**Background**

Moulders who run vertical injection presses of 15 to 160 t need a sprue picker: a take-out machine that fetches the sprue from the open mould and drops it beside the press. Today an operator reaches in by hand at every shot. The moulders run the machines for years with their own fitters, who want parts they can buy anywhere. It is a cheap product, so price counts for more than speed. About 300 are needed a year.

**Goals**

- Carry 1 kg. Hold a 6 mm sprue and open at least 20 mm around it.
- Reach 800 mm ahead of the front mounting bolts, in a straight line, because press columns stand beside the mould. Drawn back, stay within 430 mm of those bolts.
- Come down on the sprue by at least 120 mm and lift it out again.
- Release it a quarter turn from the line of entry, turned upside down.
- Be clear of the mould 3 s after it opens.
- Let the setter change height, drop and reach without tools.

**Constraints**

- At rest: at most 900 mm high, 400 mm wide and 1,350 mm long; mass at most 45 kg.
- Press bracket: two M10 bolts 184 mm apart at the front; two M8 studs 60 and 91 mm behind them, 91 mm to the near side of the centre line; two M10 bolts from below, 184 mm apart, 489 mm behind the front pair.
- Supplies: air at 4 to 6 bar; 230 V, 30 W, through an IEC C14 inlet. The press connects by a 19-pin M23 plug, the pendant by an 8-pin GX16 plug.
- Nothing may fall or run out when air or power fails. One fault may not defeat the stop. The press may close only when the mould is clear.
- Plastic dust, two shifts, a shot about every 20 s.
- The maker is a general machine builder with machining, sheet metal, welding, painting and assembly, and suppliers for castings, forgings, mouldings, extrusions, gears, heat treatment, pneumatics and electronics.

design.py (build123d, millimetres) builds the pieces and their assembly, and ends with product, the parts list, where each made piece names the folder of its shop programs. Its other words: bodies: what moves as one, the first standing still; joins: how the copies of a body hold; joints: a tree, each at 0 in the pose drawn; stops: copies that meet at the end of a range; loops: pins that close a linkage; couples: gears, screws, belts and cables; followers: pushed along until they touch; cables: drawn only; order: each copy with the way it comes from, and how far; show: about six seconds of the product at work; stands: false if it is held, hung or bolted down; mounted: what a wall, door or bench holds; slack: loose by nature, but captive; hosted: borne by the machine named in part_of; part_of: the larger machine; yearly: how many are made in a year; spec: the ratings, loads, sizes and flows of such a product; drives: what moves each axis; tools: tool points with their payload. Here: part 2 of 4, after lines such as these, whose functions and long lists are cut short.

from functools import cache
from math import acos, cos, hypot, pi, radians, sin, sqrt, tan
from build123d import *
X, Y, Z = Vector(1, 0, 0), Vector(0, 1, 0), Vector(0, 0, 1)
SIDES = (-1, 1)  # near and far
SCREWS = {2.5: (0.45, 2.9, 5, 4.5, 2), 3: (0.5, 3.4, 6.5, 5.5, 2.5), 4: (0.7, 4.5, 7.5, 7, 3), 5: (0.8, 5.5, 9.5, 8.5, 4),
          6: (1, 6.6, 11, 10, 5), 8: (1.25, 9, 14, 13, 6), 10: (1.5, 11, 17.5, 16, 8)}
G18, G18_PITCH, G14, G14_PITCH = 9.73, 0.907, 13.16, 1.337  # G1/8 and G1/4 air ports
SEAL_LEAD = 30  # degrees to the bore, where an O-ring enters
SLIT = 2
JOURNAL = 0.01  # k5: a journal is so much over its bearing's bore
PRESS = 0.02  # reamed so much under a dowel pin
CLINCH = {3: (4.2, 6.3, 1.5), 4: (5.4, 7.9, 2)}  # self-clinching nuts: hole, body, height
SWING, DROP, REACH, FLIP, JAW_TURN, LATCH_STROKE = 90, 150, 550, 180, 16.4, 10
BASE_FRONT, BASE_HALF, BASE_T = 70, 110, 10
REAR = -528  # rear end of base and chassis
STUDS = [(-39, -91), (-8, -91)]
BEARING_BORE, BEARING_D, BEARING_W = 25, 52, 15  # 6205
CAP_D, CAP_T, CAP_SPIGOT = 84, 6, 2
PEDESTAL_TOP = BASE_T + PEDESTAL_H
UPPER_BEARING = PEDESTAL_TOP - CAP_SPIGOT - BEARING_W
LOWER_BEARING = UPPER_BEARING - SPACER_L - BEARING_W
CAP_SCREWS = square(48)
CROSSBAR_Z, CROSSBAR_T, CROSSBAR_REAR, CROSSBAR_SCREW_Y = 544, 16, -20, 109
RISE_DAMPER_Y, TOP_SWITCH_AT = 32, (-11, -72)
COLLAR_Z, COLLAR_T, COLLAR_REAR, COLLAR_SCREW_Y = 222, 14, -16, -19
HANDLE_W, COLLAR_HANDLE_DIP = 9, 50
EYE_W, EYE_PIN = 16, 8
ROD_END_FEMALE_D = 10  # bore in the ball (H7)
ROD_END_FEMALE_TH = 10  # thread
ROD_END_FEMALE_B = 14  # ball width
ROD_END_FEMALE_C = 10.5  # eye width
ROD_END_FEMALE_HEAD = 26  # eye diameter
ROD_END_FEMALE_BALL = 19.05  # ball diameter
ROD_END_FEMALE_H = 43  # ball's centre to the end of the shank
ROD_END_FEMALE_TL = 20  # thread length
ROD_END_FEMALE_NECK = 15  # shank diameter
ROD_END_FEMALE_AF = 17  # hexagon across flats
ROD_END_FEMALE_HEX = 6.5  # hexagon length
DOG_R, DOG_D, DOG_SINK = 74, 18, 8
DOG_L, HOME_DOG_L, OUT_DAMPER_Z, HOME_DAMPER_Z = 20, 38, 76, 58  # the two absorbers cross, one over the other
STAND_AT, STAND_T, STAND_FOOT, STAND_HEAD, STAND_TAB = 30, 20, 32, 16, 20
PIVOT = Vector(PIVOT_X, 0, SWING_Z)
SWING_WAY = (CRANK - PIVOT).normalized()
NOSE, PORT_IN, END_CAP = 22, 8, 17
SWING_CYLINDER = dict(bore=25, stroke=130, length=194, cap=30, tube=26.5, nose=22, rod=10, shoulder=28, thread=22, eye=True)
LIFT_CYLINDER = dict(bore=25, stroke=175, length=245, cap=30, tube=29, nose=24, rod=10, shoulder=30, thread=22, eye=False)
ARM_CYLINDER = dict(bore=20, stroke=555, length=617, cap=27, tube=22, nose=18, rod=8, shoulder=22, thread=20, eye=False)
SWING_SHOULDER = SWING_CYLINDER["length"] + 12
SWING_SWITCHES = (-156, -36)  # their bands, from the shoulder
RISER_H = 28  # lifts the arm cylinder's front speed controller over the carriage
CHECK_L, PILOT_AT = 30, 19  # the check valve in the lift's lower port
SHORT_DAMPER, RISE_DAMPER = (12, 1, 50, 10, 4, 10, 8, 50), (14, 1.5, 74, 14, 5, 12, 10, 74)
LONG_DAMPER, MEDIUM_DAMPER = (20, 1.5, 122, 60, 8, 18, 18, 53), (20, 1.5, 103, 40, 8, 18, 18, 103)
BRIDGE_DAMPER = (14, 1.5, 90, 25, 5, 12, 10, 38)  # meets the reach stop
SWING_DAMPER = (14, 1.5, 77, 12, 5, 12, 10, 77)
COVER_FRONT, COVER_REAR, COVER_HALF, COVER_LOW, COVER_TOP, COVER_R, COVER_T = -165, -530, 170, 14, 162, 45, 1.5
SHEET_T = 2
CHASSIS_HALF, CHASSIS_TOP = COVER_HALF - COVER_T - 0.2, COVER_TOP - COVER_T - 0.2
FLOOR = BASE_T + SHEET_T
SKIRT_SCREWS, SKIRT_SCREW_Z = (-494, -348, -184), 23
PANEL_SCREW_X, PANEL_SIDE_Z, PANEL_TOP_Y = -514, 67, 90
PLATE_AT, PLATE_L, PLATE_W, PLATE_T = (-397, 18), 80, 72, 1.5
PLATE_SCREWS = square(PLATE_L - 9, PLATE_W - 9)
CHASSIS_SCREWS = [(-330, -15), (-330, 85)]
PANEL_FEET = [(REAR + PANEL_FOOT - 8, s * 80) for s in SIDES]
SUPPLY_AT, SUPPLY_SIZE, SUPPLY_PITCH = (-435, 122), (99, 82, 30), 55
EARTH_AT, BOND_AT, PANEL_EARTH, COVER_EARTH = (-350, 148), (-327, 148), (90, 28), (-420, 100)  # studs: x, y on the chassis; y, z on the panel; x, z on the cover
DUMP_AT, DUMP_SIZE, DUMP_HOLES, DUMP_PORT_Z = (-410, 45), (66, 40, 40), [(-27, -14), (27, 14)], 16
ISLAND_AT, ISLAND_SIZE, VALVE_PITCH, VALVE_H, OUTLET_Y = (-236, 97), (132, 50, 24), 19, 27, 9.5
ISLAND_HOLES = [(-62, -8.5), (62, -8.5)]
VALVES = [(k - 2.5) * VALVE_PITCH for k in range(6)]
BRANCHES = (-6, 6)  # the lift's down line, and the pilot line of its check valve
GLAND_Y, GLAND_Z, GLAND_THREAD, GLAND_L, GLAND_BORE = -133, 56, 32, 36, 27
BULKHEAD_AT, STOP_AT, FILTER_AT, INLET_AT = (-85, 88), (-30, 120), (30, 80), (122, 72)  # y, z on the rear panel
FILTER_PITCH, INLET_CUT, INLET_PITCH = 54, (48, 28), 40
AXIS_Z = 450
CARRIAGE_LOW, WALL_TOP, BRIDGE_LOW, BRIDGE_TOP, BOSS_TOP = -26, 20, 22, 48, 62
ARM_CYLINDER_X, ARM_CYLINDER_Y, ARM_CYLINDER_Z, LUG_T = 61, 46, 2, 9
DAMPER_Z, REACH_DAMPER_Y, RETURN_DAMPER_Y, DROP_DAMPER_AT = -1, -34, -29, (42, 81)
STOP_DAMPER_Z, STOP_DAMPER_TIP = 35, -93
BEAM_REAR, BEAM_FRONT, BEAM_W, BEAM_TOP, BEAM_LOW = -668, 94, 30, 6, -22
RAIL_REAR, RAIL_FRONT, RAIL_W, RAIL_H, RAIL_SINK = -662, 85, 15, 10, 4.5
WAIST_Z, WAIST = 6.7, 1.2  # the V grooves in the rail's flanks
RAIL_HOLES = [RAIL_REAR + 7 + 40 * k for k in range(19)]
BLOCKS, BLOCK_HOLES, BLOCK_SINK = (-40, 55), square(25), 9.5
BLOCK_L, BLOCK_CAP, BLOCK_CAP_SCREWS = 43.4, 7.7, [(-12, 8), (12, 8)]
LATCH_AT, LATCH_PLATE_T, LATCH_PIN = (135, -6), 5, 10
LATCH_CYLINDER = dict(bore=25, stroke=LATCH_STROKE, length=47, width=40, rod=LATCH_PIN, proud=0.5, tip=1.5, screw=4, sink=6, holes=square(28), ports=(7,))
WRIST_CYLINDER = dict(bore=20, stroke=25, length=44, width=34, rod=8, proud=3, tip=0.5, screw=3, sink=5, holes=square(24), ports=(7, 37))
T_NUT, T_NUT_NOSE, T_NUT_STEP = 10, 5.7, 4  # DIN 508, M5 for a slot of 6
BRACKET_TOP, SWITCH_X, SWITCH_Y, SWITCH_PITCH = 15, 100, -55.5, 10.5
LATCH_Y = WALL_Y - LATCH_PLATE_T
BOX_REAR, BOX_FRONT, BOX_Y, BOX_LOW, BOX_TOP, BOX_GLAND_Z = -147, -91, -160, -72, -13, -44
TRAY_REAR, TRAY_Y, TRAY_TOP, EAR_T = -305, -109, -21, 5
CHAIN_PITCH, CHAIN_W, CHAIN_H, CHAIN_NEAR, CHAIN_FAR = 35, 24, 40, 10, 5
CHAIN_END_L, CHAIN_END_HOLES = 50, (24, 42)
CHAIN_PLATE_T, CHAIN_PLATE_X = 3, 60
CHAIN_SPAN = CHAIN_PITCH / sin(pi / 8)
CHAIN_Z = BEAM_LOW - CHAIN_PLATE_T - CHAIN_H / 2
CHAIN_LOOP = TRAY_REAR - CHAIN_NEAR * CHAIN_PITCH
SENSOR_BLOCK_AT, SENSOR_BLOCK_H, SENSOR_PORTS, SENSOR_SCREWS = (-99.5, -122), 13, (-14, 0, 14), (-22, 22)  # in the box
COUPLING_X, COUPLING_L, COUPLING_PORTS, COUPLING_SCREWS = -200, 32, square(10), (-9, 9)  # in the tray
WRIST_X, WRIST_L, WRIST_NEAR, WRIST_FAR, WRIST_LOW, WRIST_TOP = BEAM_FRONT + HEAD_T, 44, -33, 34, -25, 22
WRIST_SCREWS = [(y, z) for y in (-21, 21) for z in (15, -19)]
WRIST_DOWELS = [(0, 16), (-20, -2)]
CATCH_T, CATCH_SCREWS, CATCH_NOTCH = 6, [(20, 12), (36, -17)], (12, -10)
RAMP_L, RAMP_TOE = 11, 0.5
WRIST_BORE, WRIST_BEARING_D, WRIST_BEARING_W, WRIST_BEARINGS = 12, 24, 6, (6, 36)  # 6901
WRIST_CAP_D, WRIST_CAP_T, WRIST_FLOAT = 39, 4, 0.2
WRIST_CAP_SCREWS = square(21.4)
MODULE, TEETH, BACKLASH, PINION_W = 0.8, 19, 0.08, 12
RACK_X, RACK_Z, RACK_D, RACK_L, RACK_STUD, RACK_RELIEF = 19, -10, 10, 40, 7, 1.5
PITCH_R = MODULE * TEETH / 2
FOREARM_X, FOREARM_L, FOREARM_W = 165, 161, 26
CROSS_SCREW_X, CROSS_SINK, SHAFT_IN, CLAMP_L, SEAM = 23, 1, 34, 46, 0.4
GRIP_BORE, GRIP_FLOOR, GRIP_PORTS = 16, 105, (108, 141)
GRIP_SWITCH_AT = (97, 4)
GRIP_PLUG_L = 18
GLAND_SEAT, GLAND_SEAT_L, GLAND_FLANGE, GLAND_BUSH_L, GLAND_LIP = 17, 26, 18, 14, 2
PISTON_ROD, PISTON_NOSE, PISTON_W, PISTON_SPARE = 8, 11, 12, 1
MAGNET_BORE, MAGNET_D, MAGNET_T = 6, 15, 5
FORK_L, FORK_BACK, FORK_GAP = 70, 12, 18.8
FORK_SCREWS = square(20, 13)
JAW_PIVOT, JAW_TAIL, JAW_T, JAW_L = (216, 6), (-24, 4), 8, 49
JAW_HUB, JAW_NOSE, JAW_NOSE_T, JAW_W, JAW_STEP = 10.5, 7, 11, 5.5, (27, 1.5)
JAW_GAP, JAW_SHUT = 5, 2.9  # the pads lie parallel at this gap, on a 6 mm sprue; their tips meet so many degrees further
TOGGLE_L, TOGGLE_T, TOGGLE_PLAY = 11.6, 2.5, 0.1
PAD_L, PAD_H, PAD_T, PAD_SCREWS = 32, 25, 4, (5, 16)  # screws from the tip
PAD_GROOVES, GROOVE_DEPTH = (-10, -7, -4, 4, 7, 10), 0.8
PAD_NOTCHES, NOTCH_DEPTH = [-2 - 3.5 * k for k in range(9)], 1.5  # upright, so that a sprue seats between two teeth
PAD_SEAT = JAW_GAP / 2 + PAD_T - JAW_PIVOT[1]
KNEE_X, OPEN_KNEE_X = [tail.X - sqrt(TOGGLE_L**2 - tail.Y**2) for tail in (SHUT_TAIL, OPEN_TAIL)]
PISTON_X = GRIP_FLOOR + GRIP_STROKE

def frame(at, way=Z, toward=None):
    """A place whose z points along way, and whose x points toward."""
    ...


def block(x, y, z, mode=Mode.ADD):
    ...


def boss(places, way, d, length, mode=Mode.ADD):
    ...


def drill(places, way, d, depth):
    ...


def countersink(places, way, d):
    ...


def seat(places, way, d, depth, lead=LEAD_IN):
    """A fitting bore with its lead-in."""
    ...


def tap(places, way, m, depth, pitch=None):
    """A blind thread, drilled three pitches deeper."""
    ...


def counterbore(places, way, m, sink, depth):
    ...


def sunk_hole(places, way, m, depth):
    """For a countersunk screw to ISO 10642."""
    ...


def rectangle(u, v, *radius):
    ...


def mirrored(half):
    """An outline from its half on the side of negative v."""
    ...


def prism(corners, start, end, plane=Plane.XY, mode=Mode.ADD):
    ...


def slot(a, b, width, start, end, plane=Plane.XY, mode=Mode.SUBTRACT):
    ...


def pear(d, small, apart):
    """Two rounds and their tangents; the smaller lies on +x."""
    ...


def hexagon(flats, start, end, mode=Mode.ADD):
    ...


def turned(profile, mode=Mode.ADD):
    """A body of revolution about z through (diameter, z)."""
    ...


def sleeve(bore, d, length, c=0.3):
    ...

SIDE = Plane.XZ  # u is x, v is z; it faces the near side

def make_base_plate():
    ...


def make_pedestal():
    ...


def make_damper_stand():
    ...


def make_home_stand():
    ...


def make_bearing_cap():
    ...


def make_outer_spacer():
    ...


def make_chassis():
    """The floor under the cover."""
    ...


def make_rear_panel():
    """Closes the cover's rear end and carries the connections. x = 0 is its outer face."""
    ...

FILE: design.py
def make_chain_plate():
    with BuildPart() as part:
        prism(rectangle((CHAIN_END_HOLES[0] - 9, CHAIN_PLATE_X + 7), (-17, 17), 3), 0, CHAIN_PLATE_T)
        sunk_hole([(x, 0, CHAIN_PLATE_T) for x in CHAIN_END_HOLES], -Z, 3, CHAIN_PLATE_T)
        drill([(CHAIN_PLATE_X, y) for y in (-10.5, 10.5)], Z, SCREWS[3][1], CHAIN_PLATE_T)
    return part.part


def make_wrist_housing():
    with BuildPart() as part:
        prism(rectangle((WRIST_NEAR, WRIST_FAR), (WRIST_LOW, WRIST_TOP), 2), 0, WRIST_L, Plane.YZ)
        seat([(WRIST_L, 0, 0)], -X, WRIST_BEARING_D, WRIST_L - WRIST_BEARINGS[0])
        drill([(0, 0, 0)], X, 19, WRIST_L)
        seat([(RACK_X, WRIST_FAR, RACK_Z)], -Y, RACK_D, WRIST_FAR - WRIST_NEAR)
        tap([(WRIST_L, y, z) for y, z in WRIST_CAP_SCREWS], -X, 3, 7)
        tap([(0, y, z) for y, z in WRIST_SCREWS], X, 5, 11.5)
        seat([(0, y, z) for y, z in WRIST_DOWELS], X, 4.05, 7, 0.3)
        tap([(RACK_X + x, WRIST_FAR, RACK_Z + z) for x, z in WRIST_CYLINDER["holes"]], -Y, 3, 7.5)
        tap([(x, WRIST_NEAR, z) for x, z in CATCH_SCREWS], Y, 4, 8.5)
    return part.part


def make_catch_plate():
    """Its ramp lifts the latch pin into its hole; it also ends the rack's stroke and is the home switch's flag."""
    x, z = CATCH_NOTCH  # clears the switch's T-nut
    with BuildPart() as part:
        prism([(-RAMP_L, z, 2), (x, z, 5.2), (x, WRIST_LOW, 2), (WRIST_L, WRIST_LOW, 2), (WRIST_L, WRIST_TOP, 2), (-RAMP_L, WRIST_TOP, 2)], 0, CATCH_T)
        prism([(-RAMP_L, RAMP_TOE), (0, CATCH_T), (-RAMP_L, CATCH_T)], -WRIST_TOP, -WRIST_LOW, SIDE, Mode.SUBTRACT)
        seat([(LATCH_AT[0] - WRIST_X, LATCH_AT[1], CATCH_T)], -Z, LATCH_PIN + 0.5, CATCH_T)
        sunk_hole([(x, z, CATCH_T) for x, z in CATCH_SCREWS], -Z, 4, CATCH_T)
    return part.part


def make_wrist_cap():
    spigot, depth = WRIST_BEARING_D - 0.1, WRIST_L - WRIST_BEARINGS[1] - WRIST_BEARING_W - WRIST_FLOAT
    with BuildPart() as part:
        turned([(19, -depth), (spigot - 0.6, -depth), (spigot, 0.3 - depth), (spigot, 0), (WRIST_CAP_D, 0), (WRIST_CAP_D, WRIST_CAP_T), (13, WRIST_CAP_T), (13, 0), (19, 0)])
        sunk_hole([(x, y, WRIST_CAP_T) for x, y in WRIST_CAP_SCREWS], -Z, 3, WRIST_CAP_T)
    return part.part


def pinion_teeth():
    """Involute teeth of 20 degrees, one of them on +x."""
    base, tip, root = PITCH_R * cos(radians(20)), PITCH_R + MODULE, PITCH_R - 1.25 * MODULE
    involute = lambda r: tan(acos(base / r)) - acos(base / r)
    half = lambda r: (pi * MODULE / 2 - BACKLASH) / (2 * PITCH_R) + involute(PITCH_R) - involute(max(r, base))
    point = lambda r, a: (r * cos(a), r * sin(a))
    radii, step = [base + (tip - base) * k / 4 for k in range(5)], 2 * pi / TEETH
    with BuildSketch() as sketch:
        with BuildLine():
            for a in (k * step for k in range(TEETH)):
                for s in SIDES:
                    Line(point(root, a + s * half(base)), point(base, a + s * half(base)))
                    Spline(*[point(r, a + s * half(r)) for r in radii])
                ThreePointArc(point(tip, a - half(tip)), point(tip, a), point(tip, a + half(tip)))
                ThreePointArc(point(root, a + half(base)), point(root, a + step / 2), point(root, a + step - half(base)))
        make_face()
    return sketch.sketch


SHAFT_END, SHAFT_STEP = FOREARM_X + SHAFT_IN - WRIST_X, WRIST_BEARINGS[1] + WRIST_BEARING_W + 1
SHAFT_JOURNAL, SHAFT_SPIGOT, RACK_SHANK = WRIST_BORE + JOURNAL, WRIST_BORE - 0.04, RACK_D - 0.05


def make_wrist_shaft(stock=0):
    """Along z from the housing's rear face; stock is what grinding takes off its seats."""
    rear, front = WRIST_BEARINGS
    d, spigot = SHAFT_JOURNAL + 2 * stock, SHAFT_SPIGOT + 2 * stock
    with BuildPart() as part:
        turned([(0, rear), (SHAFT_JOURNAL - 1, rear), (d, rear + 0.5 + stock), (d, rear + WRIST_BEARING_W), (13, rear + WRIST_BEARING_W), (13, front), (d, front), (d, SHAFT_STEP),
                (spigot, SHAFT_STEP + 1), (spigot, SHAFT_END - 1 - stock), (SHAFT_SPIGOT - 2, SHAFT_END), (0, SHAFT_END)])
        extrude(Plane.XY.offset(RACK_X - PINION_W / 2) * pinion_teeth(), PINION_W, dir=Z)
        drill([(-d, 0, FOREARM_X + CROSS_SCREW_X - WRIST_X)], X, 5.1, 2 * d)
    return part.part


RACK_TRAVEL = radians(FLIP) * PITCH_R
RACK_PITCH_LINE = -RACK_Z - PITCH_R
RACK_GAPS = [(k - 0.25) * pi * MODULE - WRIST_NEAR for k in range(-11, 3)]


def make_rack(stock=0):
    """Along z from its free end, teeth toward +y; stock is what grinding takes off its shank."""
    d, c, lean, line = RACK_SHANK + 2 * stock, 0.5 + stock, tan(radians(20)), RACK_PITCH_LINE
    with BuildPart() as part:
        end, thread = RACK_L + RACK_STUD, RACK_L + RACK_RELIEF  # the undercut lets its shoulder seat on the piston rod
        turned([(0, 0), (d - 2 * c, 0), (d, c), (d, RACK_L - c), (d - 2 * c, RACK_L), (3, RACK_L), (3, thread), (4, thread), (4, end - 0.5), (3, end), (0, end)])
        block((-d, d), (line + MODULE, d), (0, RACK_L), Mode.SUBTRACT)
        for z in RACK_GAPS:
            width = lambda rise: pi * MODULE / 4 + BACKLASH / 2 + rise * lean
            flank = [(line - 1.25 * MODULE, width(-1.25 * MODULE)), (line + 2 * MODULE, width(2 * MODULE))]
            prism([(y, z - w) for y, w in flank] + [(y, z + w) for y, w in reversed(flank)], -d, d, Plane.YZ, Mode.SUBTRACT)
    return part.part


# Gripper


def make_forearm():
    """Its slit rear end clamps the wrist shaft; its front end is the gripper's cylinder."""
    half = FOREARM_W / 2
    with BuildPart() as part:
        block((0, FOREARM_L), (-half, half), (-half, half))
        seat([(0, 0, 0)], X, WRIST_BORE, CLAMP_L)
        drill([(FOREARM_L, 0, 0)], -X, GRIP_BORE, FOREARM_L - GRIP_FLOOR)
        block((0, CLAMP_L), (-SLIT / 2, SLIT / 2), (-half, half), Mode.SUBTRACT)
        drill([(FOREARM_L, 0, 0)], -X, GLAND_FLANGE, GLAND_LIP)
        with Locations(frame((FOREARM_L - GLAND_LIP, 0, 0), -X)):  # eases the gland's O-ring in
            Cone(GLAND_FLANGE / 2, GLAND_FLANGE / 2 - 1, 1 / tan(radians(SEAL_LEAD)), align=(Align.CENTER, Align.CENTER, Align.MIN), mode=Mode.SUBTRACT)
        drill([(FOREARM_L, 0, 0)], -X, GLAND_SEAT, GLAND_SEAT_L)  # wider, so that the piston's seal passes the front port
        countersink([(FOREARM_L - GLAND_SEAT_L, 0, 0)], -X, GLAND_SEAT)
        tap([(FOREARM_L, y, z) for y, z in FORK_SCREWS], -X, 3, 9)
        prism([(CROSS_SCREW_X - SEAM, -half), (CROSS_SCREW_X + SEAM, -half), (CROSS_SCREW_X, SEAM - half)], -half, half, mode=Mode.SUBTRACT)
        drill([(CROSS_SCREW_X, -half, 0)], Y, SCREWS[5][1], half)
        drill([(CROSS_SCREW_X, -half, 0)], Y, SCREWS[5][2], CROSS_SINK)
        drill([(CROSS_SCREW_X, 0, 0)], Y, 5, half)
        drill([(x, -half, 0) for x in GRIP_PORTS], Y, 5, half - 4)  # M5 air ports
        tap([(GRIP_SWITCH_AT[0], half, GRIP_SWITCH_AT[1])], -Y, 3, 7)
    return part.part


def make_gland_bush():
    """Closes the bore and guides the piston rod."""
    d, flange_d, end = GLAND_SEAT - 0.05, GLAND_FLANGE - 0.05, -GLAND_BUSH_L - GLAND_LIP
    with BuildPart() as part:
        turned([(PISTON_ROD, end), (d - 1, end), (d, end + 0.5), (d, -11), (14.5, -11), (14.5, -9), (d, -9), (d, -GLAND_LIP), (flange_d, -GLAND_LIP), (flange_d, GLAND_LIP - 0.3),
                (flange_d - 0.6, GLAND_LIP), (10.4, GLAND_LIP), (10.4, 0), (PISTON_ROD, 0)])
    return part.part


def make_piston():
    """Its nose carries the ring magnet; its collar meets the gland bush before the toggle reaches dead centre."""
    d, rod, nose, face, knee = GRIP_BORE - 0.06, PISTON_ROD - 0.05, MAGNET_BORE - 0.15, PISTON_NOSE + PISTON_W, KNEE_X - PISTON_X
    groove, collar = PISTON_NOSE + PISTON_W / 2, FOREARM_L - GLAND_LIP - GLAND_BUSH_L - PISTON_SPARE - PISTON_X
    with BuildPart() as part:
        turned([(0, 0), (nose - 1, 0), (nose, 0.5), (nose, PISTON_NOSE), (d - 1, PISTON_NOSE), (d, PISTON_NOSE + 0.5), (d, groove - 1), (13.5, groove - 1), (13.5, groove + 1), (d, groove + 1),
                (d, face - 0.5), (d - 1, face), (10, face), (10, collar), (rod, collar), (rod, knee + 3), (rod - 1, knee + 3.5), (0, knee + 3.5)])
        drill([(0, -rod, knee)], Y, 3 - PRESS, 2 * rod)
        for s in SIDES:  # the rod seal passes over this hole
            countersink([(0, s * rod / 2, knee)], -s * Y, 4)
    return part.part


def make_fork():
    half, pivot = FOREARM_W / 2, JAW_PIVOT[0] - FOREARM_L
    with BuildPart() as part:
        prism([(0, -half), (FORK_L, -half, 6), (FORK_L, half, 6), (0, half)], -half, half)
        block((FORK_BACK, FORK_L), (-half, half), (-FORK_GAP / 2, FORK_GAP / 2), Mode.SUBTRACT)
        drill([(0, 0, 0)], X, PISTON_ROD + 0.5, FORK_BACK)
        drill([(0, 0, 0)], X, GLAND_FLANGE, GLAND_LIP)
        drill([(0, y, z) for y, z in FORK_SCREWS], X, SCREWS[3][1], FORK_BACK)
        drill([(KNEE_X - FOREARM_L, 0, half)], -Z, 3.5, FOREARM_W)  # lets the knee pin in
        seat([(pivot, s * JAW_PIVOT[1], half) for s in SIDES], -Z, 4 - PRESS, FOREARM_W, 0.3)
    return part.part


def make_jaw():
    """About its pivot; +y is outward."""
    back, (step, rise), half = PAD_SEAT + JAW_W, JAW_STEP, JAW_NOSE_T / 2
    with BuildPart() as part:
        slot(JAW_TAIL, (0, 0), 7, -half, half, mode=Mode.ADD)
        boss([(0, 0, -half)], Z, JAW_HUB, JAW_NOSE_T)
        prism([(0, PAD_SEAT), (JAW_L, PAD_SEAT), (JAW_L, back, 2), (step + rise, back, 3.2), (step, back + rise, 1), (JAW_NOSE, back + rise, 3), (0, JAW_HUB / 2 - 1)], -half, half)
        fillet([e for e in part.edges().filter_by(Axis.Z) if abs(hypot(e.center().X, e.center().Y) - JAW_HUB / 2) < 0.01 and abs(e.center().Y) > 0.1], 3.2)
        for s in SIDES:  # thinner between bushes and links
            block((-JAW_L, JAW_NOSE), (-JAW_HUB, JAW_HUB), (s * JAW_T / 2, s * half), Mode.SUBTRACT)
        drill([(0, 0, -JAW_T / 2)], Z, 4.05, JAW_T)
        drill([(*JAW_TAIL, -JAW_T / 2)], Z, 3.05, JAW_T)
        counterbore([(JAW_L - x, back, 0) for x in PAD_SCREWS], -Y, 2.5, 2.8, JAW_W)
    return part.part


def make_jaw_pad():
    """x = 0 is the tip, z = PAD_T the toothed face."""
    vee = lambda at, depth: [(at, PAD_T - depth), (at + depth, PAD_T), (at - depth, PAD_T)]
    with BuildPart() as part:
        prism(rectangle((-PAD_L, 0), (-PAD_H / 2, PAD_H / 2), 3), 0, PAD_T)
        drill([(-x, 0) for x in PAD_SCREWS], Z, 2.5, PAD_T)
        for y in PAD_GROOVES:
            prism(vee(y, GROOVE_DEPTH), -PAD_L, 0, Plane.YZ, Mode.SUBTRACT)
        for x in PAD_NOTCHES:
            prism(vee(x, NOTCH_DEPTH), -PAD_H / 2, PAD_H / 2, SIDE, Mode.SUBTRACT)
    return part.part


def make_toggle_link():
    with BuildPart() as part:
        slot((0, 0), (TOGGLE_L, 0), 7, 0, TOGGLE_T, mode=Mode.ADD)
        drill([(0, 0)], Z, 3.05, TOGGLE_T)
        drill([(TOGGLE_L, 0)], Z, 3 - PRESS, TOGGLE_T)
    return part.part


def make_jaw_bush():
    with BuildPart() as part:
        sleeve(4.1, 10, (FORK_GAP - JAW_T) / 2 - TOGGLE_PLAY)
    return part.part


def make_toggle_spacer():
    with BuildPart() as part:
        sleeve(3.1, 6, TOGGLE_T + TOGGLE_PLAY, 0.2)
    return part.part


# Standard parts


@cache
def socket_screw(m, length):
    pitch, _, _, head, key = SCREWS[m]
    with BuildPart() as part:
        turned([(0, -length), (m - 1.2 * pitch, -length), (m, 0.6 * pitch - length), (m, 0), (head, 0), (head, 0.9 * m), (head - 0.2 * m, m), (0, m)])
        hexagon(key, 0.45 * m, m, Mode.SUBTRACT)
    return part.part


@cache
def button_screw(m, length):
    head, high = 1.9 * m, 0.55 * m
    with BuildPart() as part:
        turned([(0, -length), (0.8 * m, -length), (m, 0.1 * m - length), (m, 0), (head, 0), (head, 0.15 * high), (0.9 * head, 0.4 * high), (0.4 * head, high), (0, high)])
        hexagon(0.6 * m, 0.3 * high, high, Mode.SUBTRACT)
    return part.part


@cache
def sunk_screw(m, length):
    with BuildPart() as part:
        turned([(0, -length), (0.8 * m, -length), (m, 0.1 * m - length), (m, -0.62 * m), (2.24 * m, 0), (0, 0)])
        hexagon(0.6 * m, -0.44 * m, 0, Mode.SUBTRACT)
    return part.part


@cache
def nut(m, flats, high):
    with BuildPart() as part:
        hexagon(flats, 0, high)
        c = min(0.06 * flats, high / 4)
        turned([(m, 0), (flats - 0.1, 0), (1.17 * flats, c), (1.17 * flats, high - c), (flats - 0.1, high), (m, high)], Mode.INTERSECT)
    return part.part


@cache
def ring(bore, d, high):
    with BuildPart() as part:
        turned([(bore, 0), (d, 0), (d, high), (bore, high)])
    return part.part


@cache
def pin(d, length):
    with BuildPart() as part:
        turned([(0, 0), (d - 0.6, 0), (d, 0.3), (d, length - 0.3), (d - 0.6, length), (0, length)])
    return part.part


@cache
def o_ring(bore, cord):
    with BuildPart() as part:
        Torus((bore + cord) / 2, cord / 2)
    return part.part


def make_base_stud():
    with BuildPart() as part:
        turned([(0, -35), (8, -35), (8, -0.6), (6.8, 0), (0, 0)])
    return part.part


def make_crank_bolt():
    with BuildPart() as part:
        hexagon(16, 0, 6.4)
        boss([(0, 0, 0)], -Z, 10, 45)
    return part.part


def make_spindle_nut():
    with BuildPart() as part:
        turned([(BEARING_BORE, 0), (34, 0), (34, 3), (40, 3), (40, 9), (32, 10.5), (BEARING_BORE, 10.5)])
        with PolarLocations(20, 4):
            Box(5, 5, 22, mode=Mode.SUBTRACT)
    return part.part


@cache
def clinch_nut(m):
    hole, body, high = CLINCH[m]
    with BuildPart() as part:
        turned([(m, -0.9), (hole, -0.9), (hole, 0), (body, 0), (body, high), (m, high)])
    return part.part


@cache
def clinch_stud(m, length):
    with BuildPart() as part:
        turned([(0, 0), (m, 0), (m, length - 0.5), (m - 0.9, length), (0, length)])
    return part.part


def make_t_nut():
    """z = 0 bears on the plate, and its nose runs in the slot."""
    half = T_NUT / 2
    with BuildPart() as part:
        block((-half, half), (-half, half), (-T_NUT_STEP, 0))
        block((-half, half), (-T_NUT_NOSE / 2, T_NUT_NOSE / 2), (0, T_NUT_STEP))
        drill([(0, 0, -T_NUT_STEP)], Z, 5, 2 * T_NUT_STEP)
    return part.part


def make_e_clip():
    with BuildPart() as part:
        turned([(6, 0), (12, 0), (12, 0.7), (6, 0.7)])
        prism([(0, -2.6), (6, -2.6), (6, 2.6), (0, 2.6)], 0, 0.7, mode=Mode.SUBTRACT)
    return part.part


# Air parts


def round_cylinder(bore, length, cap, tube, nose, rod, eye, **_):
    """z = 0 is the shoulder behind the nose; the ports face +x."""
    with BuildPart() as part:
        turned([(0, -length), (cap - 2, -length), (cap, 1 - length), (cap, END_CAP - length), (tube, END_CAP - length), (tube, -END_CAP), (cap, -END_CAP), (cap, 0), (NOSE, 0),
                (NOSE, nose - 1), (NOSE - 2, nose), (rod + 0.1, nose), (rod + 0.1, -END_CAP), (bore, -END_CAP), (bore, END_CAP - length), (0, END_CAP - length)])
        ports = [(cap / 2, 0, -PORT_IN), (cap / 2, 0, PORT_IN - length)]
        drill(ports, -X, 15.5, 1)
        drill(ports, -X, G18, 7)
        if eye:
            prism([(-12, -length), (12, -length), (12, -length - 24, 11.9), (-12, -length - 24, 11.9)], -EYE_W / 2, EYE_W / 2, SIDE)
            drill([(0, -EYE_W / 2, -SWING_SHOULDER)], Y, EYE_PIN, EYE_W)
        else:
            for s in SIDES:  # spanner flats
                for z in (-length, -13):
                    block((-cap, cap), (s * (cap / 2 - 1.5), s * cap), (z, z + 13), Mode.SUBTRACT)
    return part.part


def piston_rod(bore, stroke, length, rod, shoulder, thread, **_):
    low, end = END_CAP - length, shoulder + thread
    with BuildPart() as part:
        turned([(0, low), (bore - 0.1, low), (bore - 0.1, -END_CAP - stroke), (rod, -END_CAP - stroke), (rod, end - 0.8), (rod - 1.6, end), (0, end)])
    return part.part


def compact_cylinder(bore, length, width, rod, screw, sink, holes, ports, **_):
    """z = 0 is the front face, the ports face +x."""
    half = width / 2
    with BuildPart() as part:
        prism(rectangle((-half, half), (-half, half), 2), -length, 0)
        counterbore([(x, y, -length) for x, y in holes], Z, screw, sink, length)
        drill([(0, 0, -length)], Z, bore + 1, 2)
        boss([(0, 0, 0.5 - length)], Z, bore - 3, 1.5)  # the end cap inside its retaining ring
        drill([(0, 0, 6 - length)], Z, bore, length - 11)
        drill([(0, 0, 0)], -Z, rod + 0.1, 6)
        drill([(half, 0, -z) for z in ports], -X, 5, 5)
        if bore > 20:
            drill([(half - 1.8, y, 0) for y in (-7, 7)], -Z, 4.4, length)  # switch grooves
            drill([(4, s * half, 0) for s in SIDES], -Z, 1, length)  # the extrusion's lines
    return part.part


def compact_rod(tapped, bore, stroke, length, rod, proud, tip, **_):
    low = 6 - length
    with BuildPart() as part:
        turned([(0, low), (bore - 0.1, low), (bore - 0.1, -5 - stroke), (rod, -5 - stroke), (rod, proud - tip), (rod - 2 * tip, proud), (0, proud)])
        if tapped:
            drill([(0, 0, proud)], -Z, tapped, 9)
    return part.part


@cache
def damper(size):
    """A shock absorber's threaded body; z = 0 is its front face."""
    m, pitch, length, stroke, rod, *_, threaded = size
    with BuildPart() as part:
        turned([(0, -threaded), (m - 2, -threaded), (m, 1 - threaded), (m, -1), (m - 2, 0), (0, 0)])
        boss([(0, 0, 0)], -Z, m - 2, length)
        drill([(0, 0, 0)], -Z, rod + 0.1, stroke + 15)
    return part.part


@cache
def plunger(size, capped=True):
    """Pushed fully in."""
    stroke, rod, cap, cap_l = size[3:7]
    with BuildPart() as part:
        boss([(0, 0, -stroke - 15)], Z, rod, stroke + 15.5)
        boss([(0, 0, 0.5)], Z, cap, cap_l if capped else cap_l / 3)
    return part.part


@cache
def plunger_cap(size):
    cap, cap_l = size[5:7]
    with BuildPart() as part:
        turned([(0, 0.5 + cap_l / 3), (cap, 0.5 + cap_l / 3), (cap, 0.5 + cap_l, 4), (0, 0.5 + cap_l)])
    return part.part


def make_drop_adjuster():
    """The knob on the absorber's rear end that sets its damping."""
    with BuildPart() as part:
        turned([(0, 0), (13, 0), (13, 12, 1), (0, 12)])
        with Locations((0, 0, 9)), PolarLocations(7, 12):
            Cylinder(1, 12, mode=Mode.SUBTRACT)
    return part.part


def collet(at, tube):
    """A push-in end whose mouth looks along +x, with its release ring."""
    mouth = Vector(at)
    boss([mouth], -X, tube + 3.6, 1.2)
    boss([mouth], -X, tube + 1.6, 3)
    drill([mouth], -X, tube + 0.2, 14)


@cache
def make_throttle_stem():
    with BuildPart() as part:
        hexagon(13, 0, 5.5)
        turned([(0, -5.5), (G18, -5.5), (G18, 0), (8, 0), (8, 20.5), (10, 20.5), (10, 24), (8, 24), (8, 27), (4, 27), (4, 37), (7, 37), (7, 42), (0, 42)])
    return part.part


@cache
def make_throttle_banjo():
    with BuildPart() as part:
        boss([(0, 0, 5.5)], Z, 15, 15)
        boss([(0, 0, 13)], X, 12, 23.5)
        drill([(0, 0, 0)], Z, 8, 21)
        collet((26, 0, 13), 6)
    return part.part


def make_check_valve():
    """Screws into the cylinder and takes the throttle; the pilot's tube comes in on +x."""
    with BuildPart() as part:
        hexagon(13, 0, CHECK_L)
        boss([(0, 0, 0)], -Z, G18, 5.5)
        boss([(0, 0, PILOT_AT - 7.5)], Z, 17, 15)
        boss([(0, 0, PILOT_AT)], X, 12, 23.5)
        drill([(0, 0, CHECK_L)], -Z, G18, 7)
        collet((26, 0, PILOT_AT), 6)
    return part.part


def make_branch_fitting():
    """Two tubes from one port."""
    with BuildPart() as part:
        hexagon(12, 0, 7)
        boss([(0, 0, 0)], -Z, G18, 6)
        boss([(0, 0, 0)], Z, 11, 20)
        slot(*[(x, 0) for x in BRANCHES], 11, 20, 38, mode=Mode.ADD)
        drill([(x, 0, 38) for x in BRANCHES], -Z, 6.2, 14)
    return part.part


def make_tube_coupling():
    """Joins the four thin tubes; y = z = 0 is the middle of the chain."""
    half, floor = COUPLING_L / 2, -CHAIN_H / 2
    with BuildPart() as part:
        prism(rectangle((-11, 11), (floor, 11), 1), 2.5 - half, half - 2.5, Plane.YZ)
        for s in SIDES:
            boss([(s * half, y, z) for y, z in COUPLING_PORTS], -s * X, 7.6, 2.5)
            drill([(s * half, y, z) for y, z in COUPLING_PORTS], -s * X, 4.2, 12)
        drill([(-half, y, z) for y, z in COUPLING_PORTS], X, 2.5, COUPLING_L)
        drill([(x, 0, floor) for x in COUPLING_SCREWS], Z, 3, 8)
    return part.part


@cache
def straight_fitting(thread, stud, flats, high, tube):
    with BuildPart() as part:
        hexagon(flats, 0, high * 0.45)
        turned([(0, -stud), (thread, -stud), (thread, 0), (flats - 0.5, 0), (flats - 0.5, high - 2.5), (tube + 2, high - 2.5), (tube + 2, high - 1.2), (flats - 0.5, high - 1.2),
                (flats - 0.5, high), (0, high)])
        drill([(0, 0, high)], -Z, tube + 0.2, high - 1)
        drill([(0, 0, -stud)], Z, thread / 2, stud + 1)
    return part.part


@cache
def elbow(tube, high, thread=5, needle=False):
    body, top, stud = thread + 4.5, high + (thread + 4) / 2, 0.6 * thread + 1
    with BuildPart() as part:
        hexagon(thread + 3, 0, 4)
        turned([(0, -stud), (thread, -stud), (thread, 4), (body, 4), (body, top, 3), (0, top)])
        boss([(0, 0, high)], X, tube + 4.4, 17.5)
        collet((20, 0, high), tube)
        if needle:
            turned([(0, top - 1), (3, top - 1), (3, top + 6), (5, top + 6), (5, top + 10), (0, top + 10)])
    return part.part


@cache
def port_plug(d, high):
    with BuildPart() as part:
        turned([(0, -5), (G18, -5), (G18, 0), (d, 0), (d, 3), (d - 3, high), (0, high)])
    return part.part


def make_port_riser():
    with BuildPart() as part:
        hexagon(13, 0, RISER_H)
        boss([(0, 0, 0)], -Z, G18, 5.5)
        drill([(0, 0, RISER_H)], -Z, G18, 7)
        drill([(0, 0, RISER_H)], -Z, 5, RISER_H + 6)
    return part.part


def make_rod_end_female_body():
    with BuildPart() as body:
        with Locations(Location((0, 0, 0), (90, 0, 0))):
            Cylinder(ROD_END_FEMALE_HEAD / 2, ROD_END_FEMALE_C)
        fillet(body.edges().filter_by(GeomType.CIRCLE), ROD_END_FEMALE_C * 0.15)
        with Locations((0, 0, -ROD_END_FEMALE_H)):
            Cylinder(ROD_END_FEMALE_NECK / 2, ROD_END_FEMALE_H - ROD_END_FEMALE_BALL / 4 - ROD_END_FEMALE_HEAD / 4, align=(Align.CENTER, Align.CENTER, Align.MIN))
        with BuildSketch(Plane.XY.offset(-ROD_END_FEMALE_H)):
            RegularPolygon(ROD_END_FEMALE_AF / 2, 6, major_radius=False)
        extrude(amount=ROD_END_FEMALE_HEX)
        with Locations((0, 0, -ROD_END_FEMALE_H)):
            Cylinder(ROD_END_FEMALE_TH / 2, ROD_END_FEMALE_TL, align=(Align.CENTER, Align.CENTER, Align.MIN), mode=Mode.SUBTRACT)  # tapped
        with Locations(Location((0, ROD_END_FEMALE_C / 2, 0), (90, 0, 0)), Location((0, -ROD_END_FEMALE_C / 2, 0), (90, 0, 0))):
            Cylinder(ROD_END_FEMALE_BALL * 0.35 + ROD_END_FEMALE_HEAD * 0.15, ROD_END_FEMALE_C * 0.1, mode=Mode.SUBTRACT)  # the race lies a little below the eye's faces
        Sphere(ROD_END_FEMALE_BALL / 2 + 0.03, mode=Mode.SUBTRACT)
    return body.part


def make_rod_end_female_ball():
    with BuildPart() as ball:
        Sphere(ROD_END_FEMALE_BALL / 2)
        Box(ROD_END_FEMALE_BALL, ROD_END_FEMALE_B, ROD_END_FEMALE_BALL, mode=Mode.INTERSECT)
        with Locations(Location((0, 0, 0), (90, 0, 0))):
            Cylinder(ROD_END_FEMALE_D / 2, ROD_END_FEMALE_B, mode=Mode.SUBTRACT)
    return ball.part


MANIFOLD_PORTS = (-17, 0)  # common exhaust and supply


def make_manifold():
    length, width, high = ISLAND_SIZE
    with BuildPart() as part:
        block((-length / 2, length / 2), (-width / 2, width / 2), (0, high))
        drill([(-length / 2, y, high / 2) for y in MANIFOLD_PORTS], X, G18, 7)
        drill(ISLAND_HOLES, Z, SCREWS[4][1], high)
    return part.part


@cache
def make_valve():
    with BuildPart() as part:
        prism(rectangle((-9, 9), (-33, 30), 1), 0, VALVE_H)
        drill([(0, y, VALVE_H) for y in (-OUTLET_Y, OUTLET_Y)], -Z, G18, 8)
        for s in SIDES:  # the end cap's seam and screws
            block((s * 8.6, s * 9), (-25.3, -24.7), (0, VALVE_H), Mode.SUBTRACT)
            drill([(s * 4.5, -33, VALVE_H / 2 + s * 8)], Y, 5.6, 1.5)
            boss([(s * 4.5, -32.7, VALVE_H / 2 + s * 8)], Y, 4.6, 1.2)
        block((-9, 9), (-25.3, -24.7), (VALVE_H - 0.4, VALVE_H), Mode.SUBTRACT)
    return part.part


@cache
def make_valve_coil():
    with BuildPart() as part:
        prism(rectangle((-8.5, 8.5), (30, 66), 2), 1, VALVE_H - 1)
        prism(rectangle((-8, 8), (42, 60), 2), VALVE_H - 1, VALVE_H + 16)
    return part.part


@cache
def make_twin_coil():
    """Two coils one above the other under one plug."""
    with BuildPart() as part:
        for low, high in ((1, VALVE_H / 2 - 0.5), (VALVE_H / 2 + 0.5, VALVE_H - 1)):
            prism(rectangle((-8.5, 8.5), (30, 66), 2), low, high)
        prism(rectangle((-8, 8), (42, 60), 2), 1, VALVE_H + 16)
    return part.part


def make_dump_valve():
    """Inlet at the rear, outlet in front, exhaust on the near side."""
    length, width, high = DUMP_SIZE
    with BuildPart() as part:
        prism(rectangle((-length / 2, length / 2), (-width / 2, width / 2), 2), 0, high)
        prism(rectangle((-22, 0), (-11, 11), 2), high, high + 30)
        for s in SIDES:
            drill([(s * length / 2, 0, DUMP_PORT_Z)], -s * X, G14, 10)
        drill([(10, -width / 2, DUMP_PORT_Z)], Y, G18, 7)
        drill(DUMP_HOLES, Z, SCREWS[4][1], high)
    return part.part


def make_filter():
    """x = 0 lies on the panel, z = 0 on the ports."""
    with BuildPart() as part:
        prism(rectangle((-46, -6), (-20, 20), 4), -14, 14)
        block((-2, 0), (-FILTER_PITCH / 2 - 6, FILTER_PITCH / 2 + 6), (8, 31))
        block((-7, 0), (-15, 15), (8, 14))
        boss([(-26, 0, 14)], Z, 28, 34)
        boss([(-46, 0, 0)], -X, 28, 10)
        for s in SIDES:
            drill([(-26, s * 20, 0)], -s * Y, G14, 10)
            drill([(0, s * FILTER_PITCH / 2, 25)], -X, SCREWS[4][1], 2)
        drill([(-26, 0, -14)], Z, 34, 6)
    return part.part


def make_filter_bowl():
    with BuildPart() as part:
        turned([(0, -56), (8, -56), (8, -48), (34, -48, 10), (34, 6), (30, 6), (30, -46, 8), (0, -46)])
    return part.part


def make_bulkhead():
    with BuildPart() as part:
        hexagon(19, 0, 5)
        turned([(8.2, -22), (16, -22), (16, 0), (14, 0), (14, 12), (8.2, 12)])
        drill([(0, 0, 0)], Z, 8.2, 12)
    return part.part


@cache
def make_exhaust_bulkhead():
    """A push-in end inside the panel, G1/8 outside."""
    with BuildPart() as part:
        hexagon(19, 0, 10)
        boss([(0, 0, 0)], -Z, 16, 18)
        drill([(0, 0, -18)], Z, 8.2, 28)
        drill([(0, 0, 10)], -Z, G18, 7)
    return part.part

# Guides, handles and cable carriers


def make_rail():
    half = RAIL_W / 2
    with BuildPart() as part:
        prism([(y, z) for z, y in mirrored([(0, -half), (WAIST_Z - WAIST, -half), (WAIST_Z, WAIST - half), (WAIST_Z + WAIST, -half), (RAIL_H, -half)])], RAIL_REAR, RAIL_FRONT, Plane.YZ)
        drill([(x, 0, RAIL_H) for x in RAIL_HOLES], -Z, 3.5, RAIL_H)
        drill([(x, 0, RAIL_H) for x in RAIL_HOLES], -Z, 6, RAIL_SINK)
    return part.part


def block_section(inset):
    gap, top = RAIL_W / 2 + 0.05 + inset, BRIDGE_LOW - BEAM_TOP - inset
    return [(y, z) for z, y in mirrored([(RAIL_H + 0.3, -gap), (WAIST_Z + WAIST, -gap), (WAIST_Z, WAIST - gap), (WAIST_Z - WAIST, -gap), (4, -gap), (4, inset - 16), (top, inset - 16)])]


@cache
def make_guide_block():
    with BuildPart() as part:
        prism(block_section(0), -BLOCK_L / 2, BLOCK_L / 2, Plane.YZ)
        drill([(x, y, BRIDGE_LOW - BEAM_TOP) for x, y in BLOCK_HOLES], -Z, 3, 4.5)
        for s in SIDES:
            drill([(s * BLOCK_L / 2, *at) for at in BLOCK_CAP_SCREWS], -s * X, 2, 5)
    return part.part


@cache
def make_block_cap():
    """Turns the balls back and wipes the rail; with its two screws."""
    with BuildPart() as part:
        prism(block_section(0.3), BLOCK_L / 2, BLOCK_L / 2 + BLOCK_CAP, Plane.YZ)
        drill([(BLOCK_L / 2 + BLOCK_CAP, *at) for at in BLOCK_CAP_SCREWS], -X, 3.5, 1)
        boss([(BLOCK_L / 2, *at) for at in BLOCK_CAP_SCREWS], -X, 2, 4)
    return part.part


def hub_screw(top):
    """The head of the screw that holds a lever's handle on."""
    drill([(0, 0, top)], -Z, 7.5, 2)
    boss([(0, 0, top - 2)], Z, 6.5, 1.7)
    hexagon(3, top - 2, top, Mode.SUBTRACT)


def clamping_lever(shank, handle):
    """M6 x 25; the handle's outline is taken from the underside of the hub."""
    with BuildPart() as part:
        turned([(0, -25), (6, -25), (6, 0), (10, 0), (10, shank), (14, shank), (14, shank + 15, 3), (0, shank + 15)])
        prism([(r, shank + z, *radius) for r, z, *radius in handle], -HANDLE_W / 2, HANDLE_W / 2, SIDE)
        hub_screw(shank + 15)
    return part.part


def make_collar_lever():
    return clamping_lever(12, [(0, 4), (45, 9, 3), (45, 17, 3), (0, 13)])


def make_reach_lever():
    return clamping_lever(15, [(0, 2), (12, 6, 10), (24, 20, 15), (45, 24, 3), (45, 32, 3), (20, 27, 20), (6, 13), (0, 13)])


@cache
def make_crossbar_lever():
    with BuildPart() as part:
        turned([(0, -35), (6, -35), (6, 0), (13, 0), (13, 9), (17, 9), (17, 34, 4), (0, 34)])
        prism([(0, 22), (20, 24, 4), (23, 33, 4), (50, 45, 20), (66, 49, 3), (63, 60, 3), (46, 51, 20), (14, 39, 20), (0, 31)], -HANDLE_W / 2, HANDLE_W / 2, SIDE)
        hub_screw(34)
    return part.part


def make_hand_nut():
    """Its narrow foot turns on the top plate."""
    with BuildPart() as part:
        turned([(8, 0), (16, 0), (16, 10), (30, 10), (30, 18), (8, 18)])
        with Locations((0, 0, 14)), PolarLocations(15.6, 24):
            Cylinder(1, 10, mode=Mode.SUBTRACT)
    return part.part


def make_star_knob():
    with BuildPart() as part:
        turned([(0, -10), (5, -10), (5, 0), (10, 0), (10, 47), (26, 47, 1), (26, 57, 4), (0, 57)])
        with Locations((0, 0, 52)), PolarLocations(15.5, 7):
            Cylinder(4.2, 14, mode=Mode.SUBTRACT)
    return part.part


CHAIN_PINS = ([(TRAY_REAR - k * CHAIN_PITCH, -CHAIN_SPAN) for k in range(CHAIN_NEAR)]
              + [(CHAIN_LOOP - CHAIN_SPAN / 2 * sin(k * pi / 4), -CHAIN_SPAN / 2 * (1 + cos(k * pi / 4))) for k in range(4)]
              + [(CHAIN_LOOP + k * CHAIN_PITCH, 0) for k in range(CHAIN_FAR + 1)])


@cache
def chain_link(outer):
    """The chain lies on its side; outer and inner links alternate."""
    face, ends = CHAIN_H / 2 - (0 if outer else 2.1), [(0, 0), (CHAIN_PITCH, 0)]
    with BuildPart() as part:
        for s in SIDES:
            slot(*ends, CHAIN_W, *sorted((s * face, s * (face - 2))), mode=Mode.ADD)
            bar = 9.9 if outer else 12
            block((CHAIN_PITCH / 2 - bar, CHAIN_PITCH / 2 + bar), (s * CHAIN_W / 2, s * (CHAIN_W / 2 - 2.5)), (1 - face, face - 1))
            if outer:
                drill([(*at, s * face) for at in ends], -s * Z, 10, 2)
            else:
                boss([(*at, s * face) for at in ends], s * Z, 9.8, 2)
    return part.part


@cache
def make_chain_end():
    half = CHAIN_H / 2
    with BuildPart() as part:
        block((14, CHAIN_END_L), (-CHAIN_W / 2, CHAIN_W / 2), (-half, half))
        block((14, CHAIN_END_L), (2.5 - CHAIN_W / 2, CHAIN_W / 2 - 2.5), (6 - half, half - 6), Mode.SUBTRACT)
        for s in SIDES:
            slot((0, 0), (16, 0), 20, *sorted((s * (half - 4), s * (half - 2.1))), mode=Mode.ADD)
            boss([(0, 0, s * (half - 2.1))], s * Z, 9.8, 2)
            drill([(x, 0, s * half) for x in CHAIN_END_HOLES], -s * Z, 3, 6)
    return part.part


@cache
def make_conduit_gland():
    with BuildPart() as part:
        hexagon(41, 0, 8)
        turned([(0, -9), (GLAND_THREAD, -9), (GLAND_THREAD, 0), (40, 0), (40, 10), (42, 10), (42, GLAND_L, 2), (0, GLAND_L)])
        with Locations((0, 0, GLAND_L)), PolarLocations(24, 8):  # finger flutes
            Cylinder(4, 2 * (GLAND_L - 14), mode=Mode.SUBTRACT)
        drill([(0, 0, GLAND_L)], -Z, 35, GLAND_L - 10)
        drill([(0, 0, -9)], Z, GLAND_BORE, GLAND_L)
    return part.part


@cache
def cable_tie(barrel, tube, width=4.5):
    """Round a barrel or hose and the thinner line that lies on +x."""
    with BuildPart() as part:
        for grow, mode in ((2, Mode.ADD), (0, Mode.SUBTRACT)):
            extrude(pear(barrel + grow, tube + 0.4 + grow, (barrel + tube) / 2 + 0.2), width, mode=mode)
        block((-barrel / 2 - width, -barrel / 2 - 0.5), (-width / 2, width / 2), (0, width))  # its head
    return part.part


@cache
def bundle_tie(d):
    with BuildPart() as part:
        turned([(d, 0), (d + 2, 0), (d + 2, 2.5), (d, 2.5)])
        block((d / 2 + 0.5, d / 2 + 4), (-2.2, 2.2), (-0.8, 3.3))  # its head
    return part.part


# Electric parts


def make_home_switch():
    """Its sensing face looks along +y."""
    with BuildPart() as part:
        prism(rectangle((-10, 27), (-6, 15), 2), 0, 9)
        counterbore([(s * SWITCH_PITCH / 2, 0, 9) for s in SIDES], -Z, 3, 3, 9)
    return part.part


def make_top_switch():
    with BuildPart() as part:
        turned([(0, 0), (8, 0), (8, 50), (6, 50), (6, 54), (0, 54)])
    return part.part


def make_grip_switch():
    with BuildPart() as part:
        prism(rectangle((-7, 22), (-4, 4), 1), 0, 5)
        slot((-3, 0), (3, 0), SCREWS[3][1], 0, 5)
    return part.part


def make_power_supply():
    length, width, high = SUPPLY_SIZE
    with BuildPart() as part:
        block((-length / 2, length / 2), (-width / 2, width / 2), (0, high))
        block((length / 2 - 14, length / 2), (-width / 2, width / 2), (18, high), Mode.SUBTRACT)  # terminal row
        drill([(s * SUPPLY_PITCH / 2, 0) for s in SIDES], Z, 3, 5)
    return part.part


def make_mains_inlet():
    w, h = INLET_CUT
    with BuildPart() as part:
        prism(rectangle((-w / 2 - 2, w / 2 + 2), (-INLET_PITCH / 2 - 5, INLET_PITCH / 2 + 5), 4), 0, 3)
        prism(rectangle((0.2 - w / 2, w / 2 - 0.2), (0.2 - h / 2, h / 2 - 0.2), 2), -26, 0)
        prism(rectangle((-21, 3), (-10, 10), 2), -12, 3, mode=Mode.SUBTRACT)
        block((9, 20), (-9, 9), (3, 6))
        drill([(0, s * INLET_PITCH / 2) for s in SIDES], Z, SCREWS[3][1], 3)
    return part.part


def socket(thread, flats, nose, length):
    with BuildPart() as part:
        turned([(0, -12), (thread, -12), (thread, 0), (nose + 3, 0), (nose + 3, 2), (nose, 2), (nose, length), (nose - 3, length), (nose - 3, 1), (0, 1)])
        for s in SIDES:
            block((s * flats / 2, s * thread), (-thread, thread), (-12, 0), Mode.SUBTRACT)
    return part.part


def make_sensor_block():
    """Three keyed sockets on top, its own cable on -x."""
    with BuildPart() as part:
        prism(rectangle((-6, 6), (-27, 27), 2), 0, SENSOR_BLOCK_H)
        boss([(0, y, SENSOR_BLOCK_H) for y in SENSOR_PORTS], Z, 8, 6)
        drill([(0, y) for y in SENSOR_SCREWS], Z, 3, 8)
    return part.part


def make_grip_plug():
    with BuildPart() as part:
        turned([(0, 0), (4.5, 0), (6, 2), (6, 8.5), (5.4, 8.5), (5.4, 9.5), (6, 9.5), (6, GRIP_PLUG_L - 2), (4.5, GRIP_PLUG_L), (0, GRIP_PLUG_L)])
    return part.part


def make_stop_button():
    with BuildPart() as part:
        turned([(0, -44), (20, -44), (20, -12), (22, -12), (22, 0), (29, 0), (29, 8), (20, 8), (20, 16), (30, 16), (30, 28, 5), (0, 28)])
    return part.part


@cache
def make_earth_lug():
    with BuildPart() as part:
        slot((0, 0), (10, 0), 8, 0, 1, mode=Mode.ADD)
        boss([(10, 0, 2.5)], X, 4.5, 10)
        drill([(0, 0)], Z, 4.3, 1)
    return part.part


# Places


def arm(x, y, z):
    return Vector(x, y, z + AXIS_Z)


def hand(x, y, z):
    return arm(FOREARM_X + x, y, z)


def panel(at, x=0):
    return Vector(REAR + x, *at)


def out(distance):
    return Location((0, 0, distance))


def throttle(cylinder, size, front, toward):
    """The speed controller in a cylinder's front or rear port."""
    port = (cylinder * Pos(size["cap"] / 2 - 1, 0, -PORT_IN if front else PORT_IN - size["length"])).position
    return frame(port, Plane(cylinder).x_dir, toward)


def compact_screws(place, length, sink, holes, **_):
    return [place * frame((x, y, sink - length), -Z) for x, y in holes]


def damper_place(size, tip, way):
    """From where the cap's tip lies when it is pushed fully in."""
    return frame(Vector(tip) - way * (size[6] + 0.5), way)


SWING_SIDE = SWING_WAY.cross(Z)
SWING_PLACE = frame(PIVOT + SWING_WAY * SWING_SHOULDER, SWING_WAY, SWING_SIDE)
SWING_BANDS = [SWING_PLACE * frame((0, 0, z), Z, -Y) for z in SWING_SWITCHES]
LIFT_PLACE = frame((0, 0, CROSSBAR_Z + CROSSBAR_T), -Z, -X)
ARM_PLACE = frame(arm(ARM_CYLINDER_X, ARM_CYLINDER_Y, ARM_CYLINDER_Z), X, Z)
LATCH_PLACE = frame(arm(LATCH_AT[0], LATCH_Y, LATCH_AT[1]), Y, Z)
WRIST_PLACE = frame(arm(WRIST_X + RACK_X, WRIST_FAR, RACK_Z), -Y, -X)
CHECK_PLACE = throttle(LIFT_PLACE, LIFT_CYLINDER, True, Z)
THROTTLES = [throttle(SWING_PLACE, SWING_CYLINDER, True, -SWING_WAY), throttle(SWING_PLACE, SWING_CYLINDER, False, SWING_WAY),
             CHECK_PLACE * out(CHECK_L), throttle(LIFT_PLACE, LIFT_CYLINDER, False, -Z),
             throttle(ARM_PLACE, ARM_CYLINDER, True, -Y) * out(RISER_H), throttle(ARM_PLACE, ARM_CYLINDER, False, X)]
HOME_DAMPER = damper_place(SWING_DAMPER, (-DOG_D / 2, DOG_R, HOME_DAMPER_Z), X)
OUT_DAMPER = damper_place(SWING_DAMPER, (-DOG_R, DOG_D / 2, OUT_DAMPER_Z), -Y)
RETURN_DAMPER = damper_place(SHORT_DAMPER, arm(BEAM_FRONT, RETURN_DAMPER_Y, DAMPER_Z), X)
TOP_DAMPER = damper_place(RISE_DAMPER, arm(0, RISE_DAMPER_Y, BRIDGE_TOP), -Z)
REACH_DAMPER = damper_place(LONG_DAMPER, arm(BEAM_REAR + REACH, REACH_DAMPER_Y, DAMPER_Z), -X)
STOP_DAMPER = damper_place(BRIDGE_DAMPER, arm(STOP_DAMPER_TIP, 0, STOP_DAMPER_Z), -X)
DROP_DAMPER = damper_place(MEDIUM_DAMPER, (*DROP_DAMPER_AT, COLLAR_Z + COLLAR_T + DROP), -Z)
ISLAND = Vector(*ISLAND_AT, FLOOR)
OUTLETS = [ISLAND + Vector(x, y, ISLAND_SIZE[2] + VALVE_H) for x in VALVES for y in (-OUTLET_Y, OUTLET_Y)]
MANIFOLD_END = [ISLAND + Vector(-ISLAND_SIZE[0] / 2, y, ISLAND_SIZE[2] / 2) for y in MANIFOLD_PORTS]
WRIST_OUT = WRIST_FAR - WRIST_CYLINDER["proud"] - WRIST_NEAR - RACK_L
LATCH_ELBOW = LATCH_PLACE * frame((LATCH_CYLINDER["width"] / 2, 0, -LATCH_CYLINDER["ports"][0]), X, -Y)
WRIST_THROTTLES = [frame((WRIST_PLACE * Pos(WRIST_CYLINDER["width"] / 2, 0, -z)).position, -X, -Z) for z in WRIST_CYLINDER["ports"]]
DUMP = Vector(*DUMP_AT, FLOOR)
DUMP_IN, DUMP_OUT = [frame(DUMP + (s * DUMP_SIZE[0] / 2, 0, DUMP_PORT_Z), s * X, Y) for s in SIDES]
DUMP_EXHAUST = frame(DUMP + (10, -DUMP_SIZE[1] / 2, DUMP_PORT_Z), -Y)
EXHAUST_ELBOW = frame(MANIFOLD_END[0], -X, -Y)
SENSOR_BLOCK = arm(*SENSOR_BLOCK_AT, BOX_LOW + COVER_T)
COUPLING = arm(COUPLING_X, -CHAIN_SPAN, CHAIN_Z)
# Where ties gather the lines: out of the box, down to the latch, under the wrist
RISER_RUN, LATCH_RUN, LOOP_RUN = frame((-98, -97, 460), (5, 5, 7), (-1, 1, 0)), frame((49, -56, 488), (1, 0, -1), (-1, 0, -1)), frame((123, -9, 404), (4, 0, -5), Y)
GRIP_PLUG = frame(hand(47, -19, -25), (2, 0, 3), Y)
JAWS = [frame(hand(JAW_PIVOT[0], s * JAW_PIVOT[1], 0), s * Z) * Rot(0, 0, -JAW_SHUT) for s in SIDES]
# Earth studs, from the sheet's far face, and that sheet's thickness
EARTHS = [*[(frame((*at, BASE_T), Z, -Y), SHEET_T) for at in (EARTH_AT, BOND_AT)], (frame(panel(PANEL_EARTH), X, Z), SHEET_T), (frame((COVER_EARTH[0], COVER_HALF, COVER_EARTH[1]), -Y, -Z), COVER_T)]
LINK_PLACES = [frame(arm(*a, CHAIN_Z), Z, Vector(b) - Vector(a)) for a, b in zip(CHAIN_PINS, CHAIN_PINS[1:])]
TOGGLE_LEVELS = [JAW_T / 2 + TOGGLE_PLAY, JAW_T / 2 + TOGGLE_T + 2 * TOGGLE_PLAY]
COVER_SCREWS = ([frame((x, s * COVER_HALF, SKIRT_SCREW_Z), s * Y) for s in SIDES for x in SKIRT_SCREWS] + [frame((PANEL_SCREW_X, s * COVER_HALF, PANEL_SIDE_Z), s * Y) for s in SIDES]
                + [Pos(PANEL_SCREW_X, s * PANEL_TOP_Y, COVER_TOP) for s in SIDES])
FILTER_SCREWS = [panel(FILTER_AT) + (0, s * FILTER_PITCH / 2, 25) for s in SIDES]
INLET_SCREWS = [panel(INLET_AT) + Z * s * INLET_PITCH / 2 for s in SIDES]
CLINCH_NUTS = [place * frame((0, 0, CHASSIS_HALF - SHEET_T - COVER_HALF), -Z) for place in COVER_SCREWS] + [frame(at + X * SHEET_T, X) for at in FILTER_SCREWS]
SMALL_CLINCH_NUTS = [frame(at + X * SHEET_T, X) for at in INLET_SCREWS] + [frame((PLATE_AT[0] + x, PLATE_AT[1] + y, COVER_TOP - COVER_T), -Z) for x, y in PLATE_SCREWS]


if __name__ == "__main__":
    assembly = Compound(children=[
        Location() * make_base_plate(),  # Base plate-1
        Pos(0, 0, BASE_T) * make_pedestal(),  # Pedestal-1
        frame((-DOG_R - STAND_T / 2, STAND_AT, BASE_T), X, Y) * make_damper_stand(),  # Damper stand-1
        frame((-STAND_AT, DOG_R - STAND_T / 2, BASE_T), Y, -X) * make_home_stand(),  # Home stand-1
        *[Pos(x, y, 35) * make_base_stud() for x, y in STUDS],  # Base stud
        *[Pos(x, y, BASE_T) * ring(8.4, 24, 2) for x, y in STUDS],  # Stud washer
        *[Pos(x, y, BASE_T + 2) * nut(8, 13, 6.8) for x, y in STUDS],  # Stud nut
        *[out(z) * ring(33.8, BEARING_D, BEARING_W) for z in (LOWER_BEARING, UPPER_BEARING)],  # Spindle bearing outer ring
        out(LOWER_BEARING + BEARING_W) * make_outer_spacer(),  # Outer spacer-1
        out(PEDESTAL_TOP) * make_bearing_cap(),  # Bearing cap-1
        *[Pos(x, y, PEDESTAL_TOP + CAP_T) * sunk_screw(5, 12) for x, y in CAP_SCREWS],  # Cap screw
        *[place * damper(SWING_DAMPER) for place in (HOME_DAMPER, OUT_DAMPER)],  # Swing absorber
        *[place * plunger(SWING_DAMPER) for place in (HOME_DAMPER, OUT_DAMPER * out(SWING_DAMPER[3]))],  # Swing plunger
        *[place * nut(14, 17, 6) for place in (frame((-STAND_AT, DOG_R, HOME_DAMPER_Z), X, Z), frame((-DOG_R, STAND_AT, OUT_DAMPER_Z), -Y, Z))],  # Swing absorber nut
        out(BASE_T) * make_chassis(),  # Chassis-1
        Pos(REAR, 0, 0) * make_rear_panel(),  # Rear panel-1
        *[Pos(x, y, FLOOR) * button_screw(5, 10) for x, y in CHASSIS_SCREWS],  # Chassis screw
        *[Pos(x, y, FLOOR + SHEET_T) * button_screw(5, 12) for x, y in PANEL_FEET],  # Panel screw
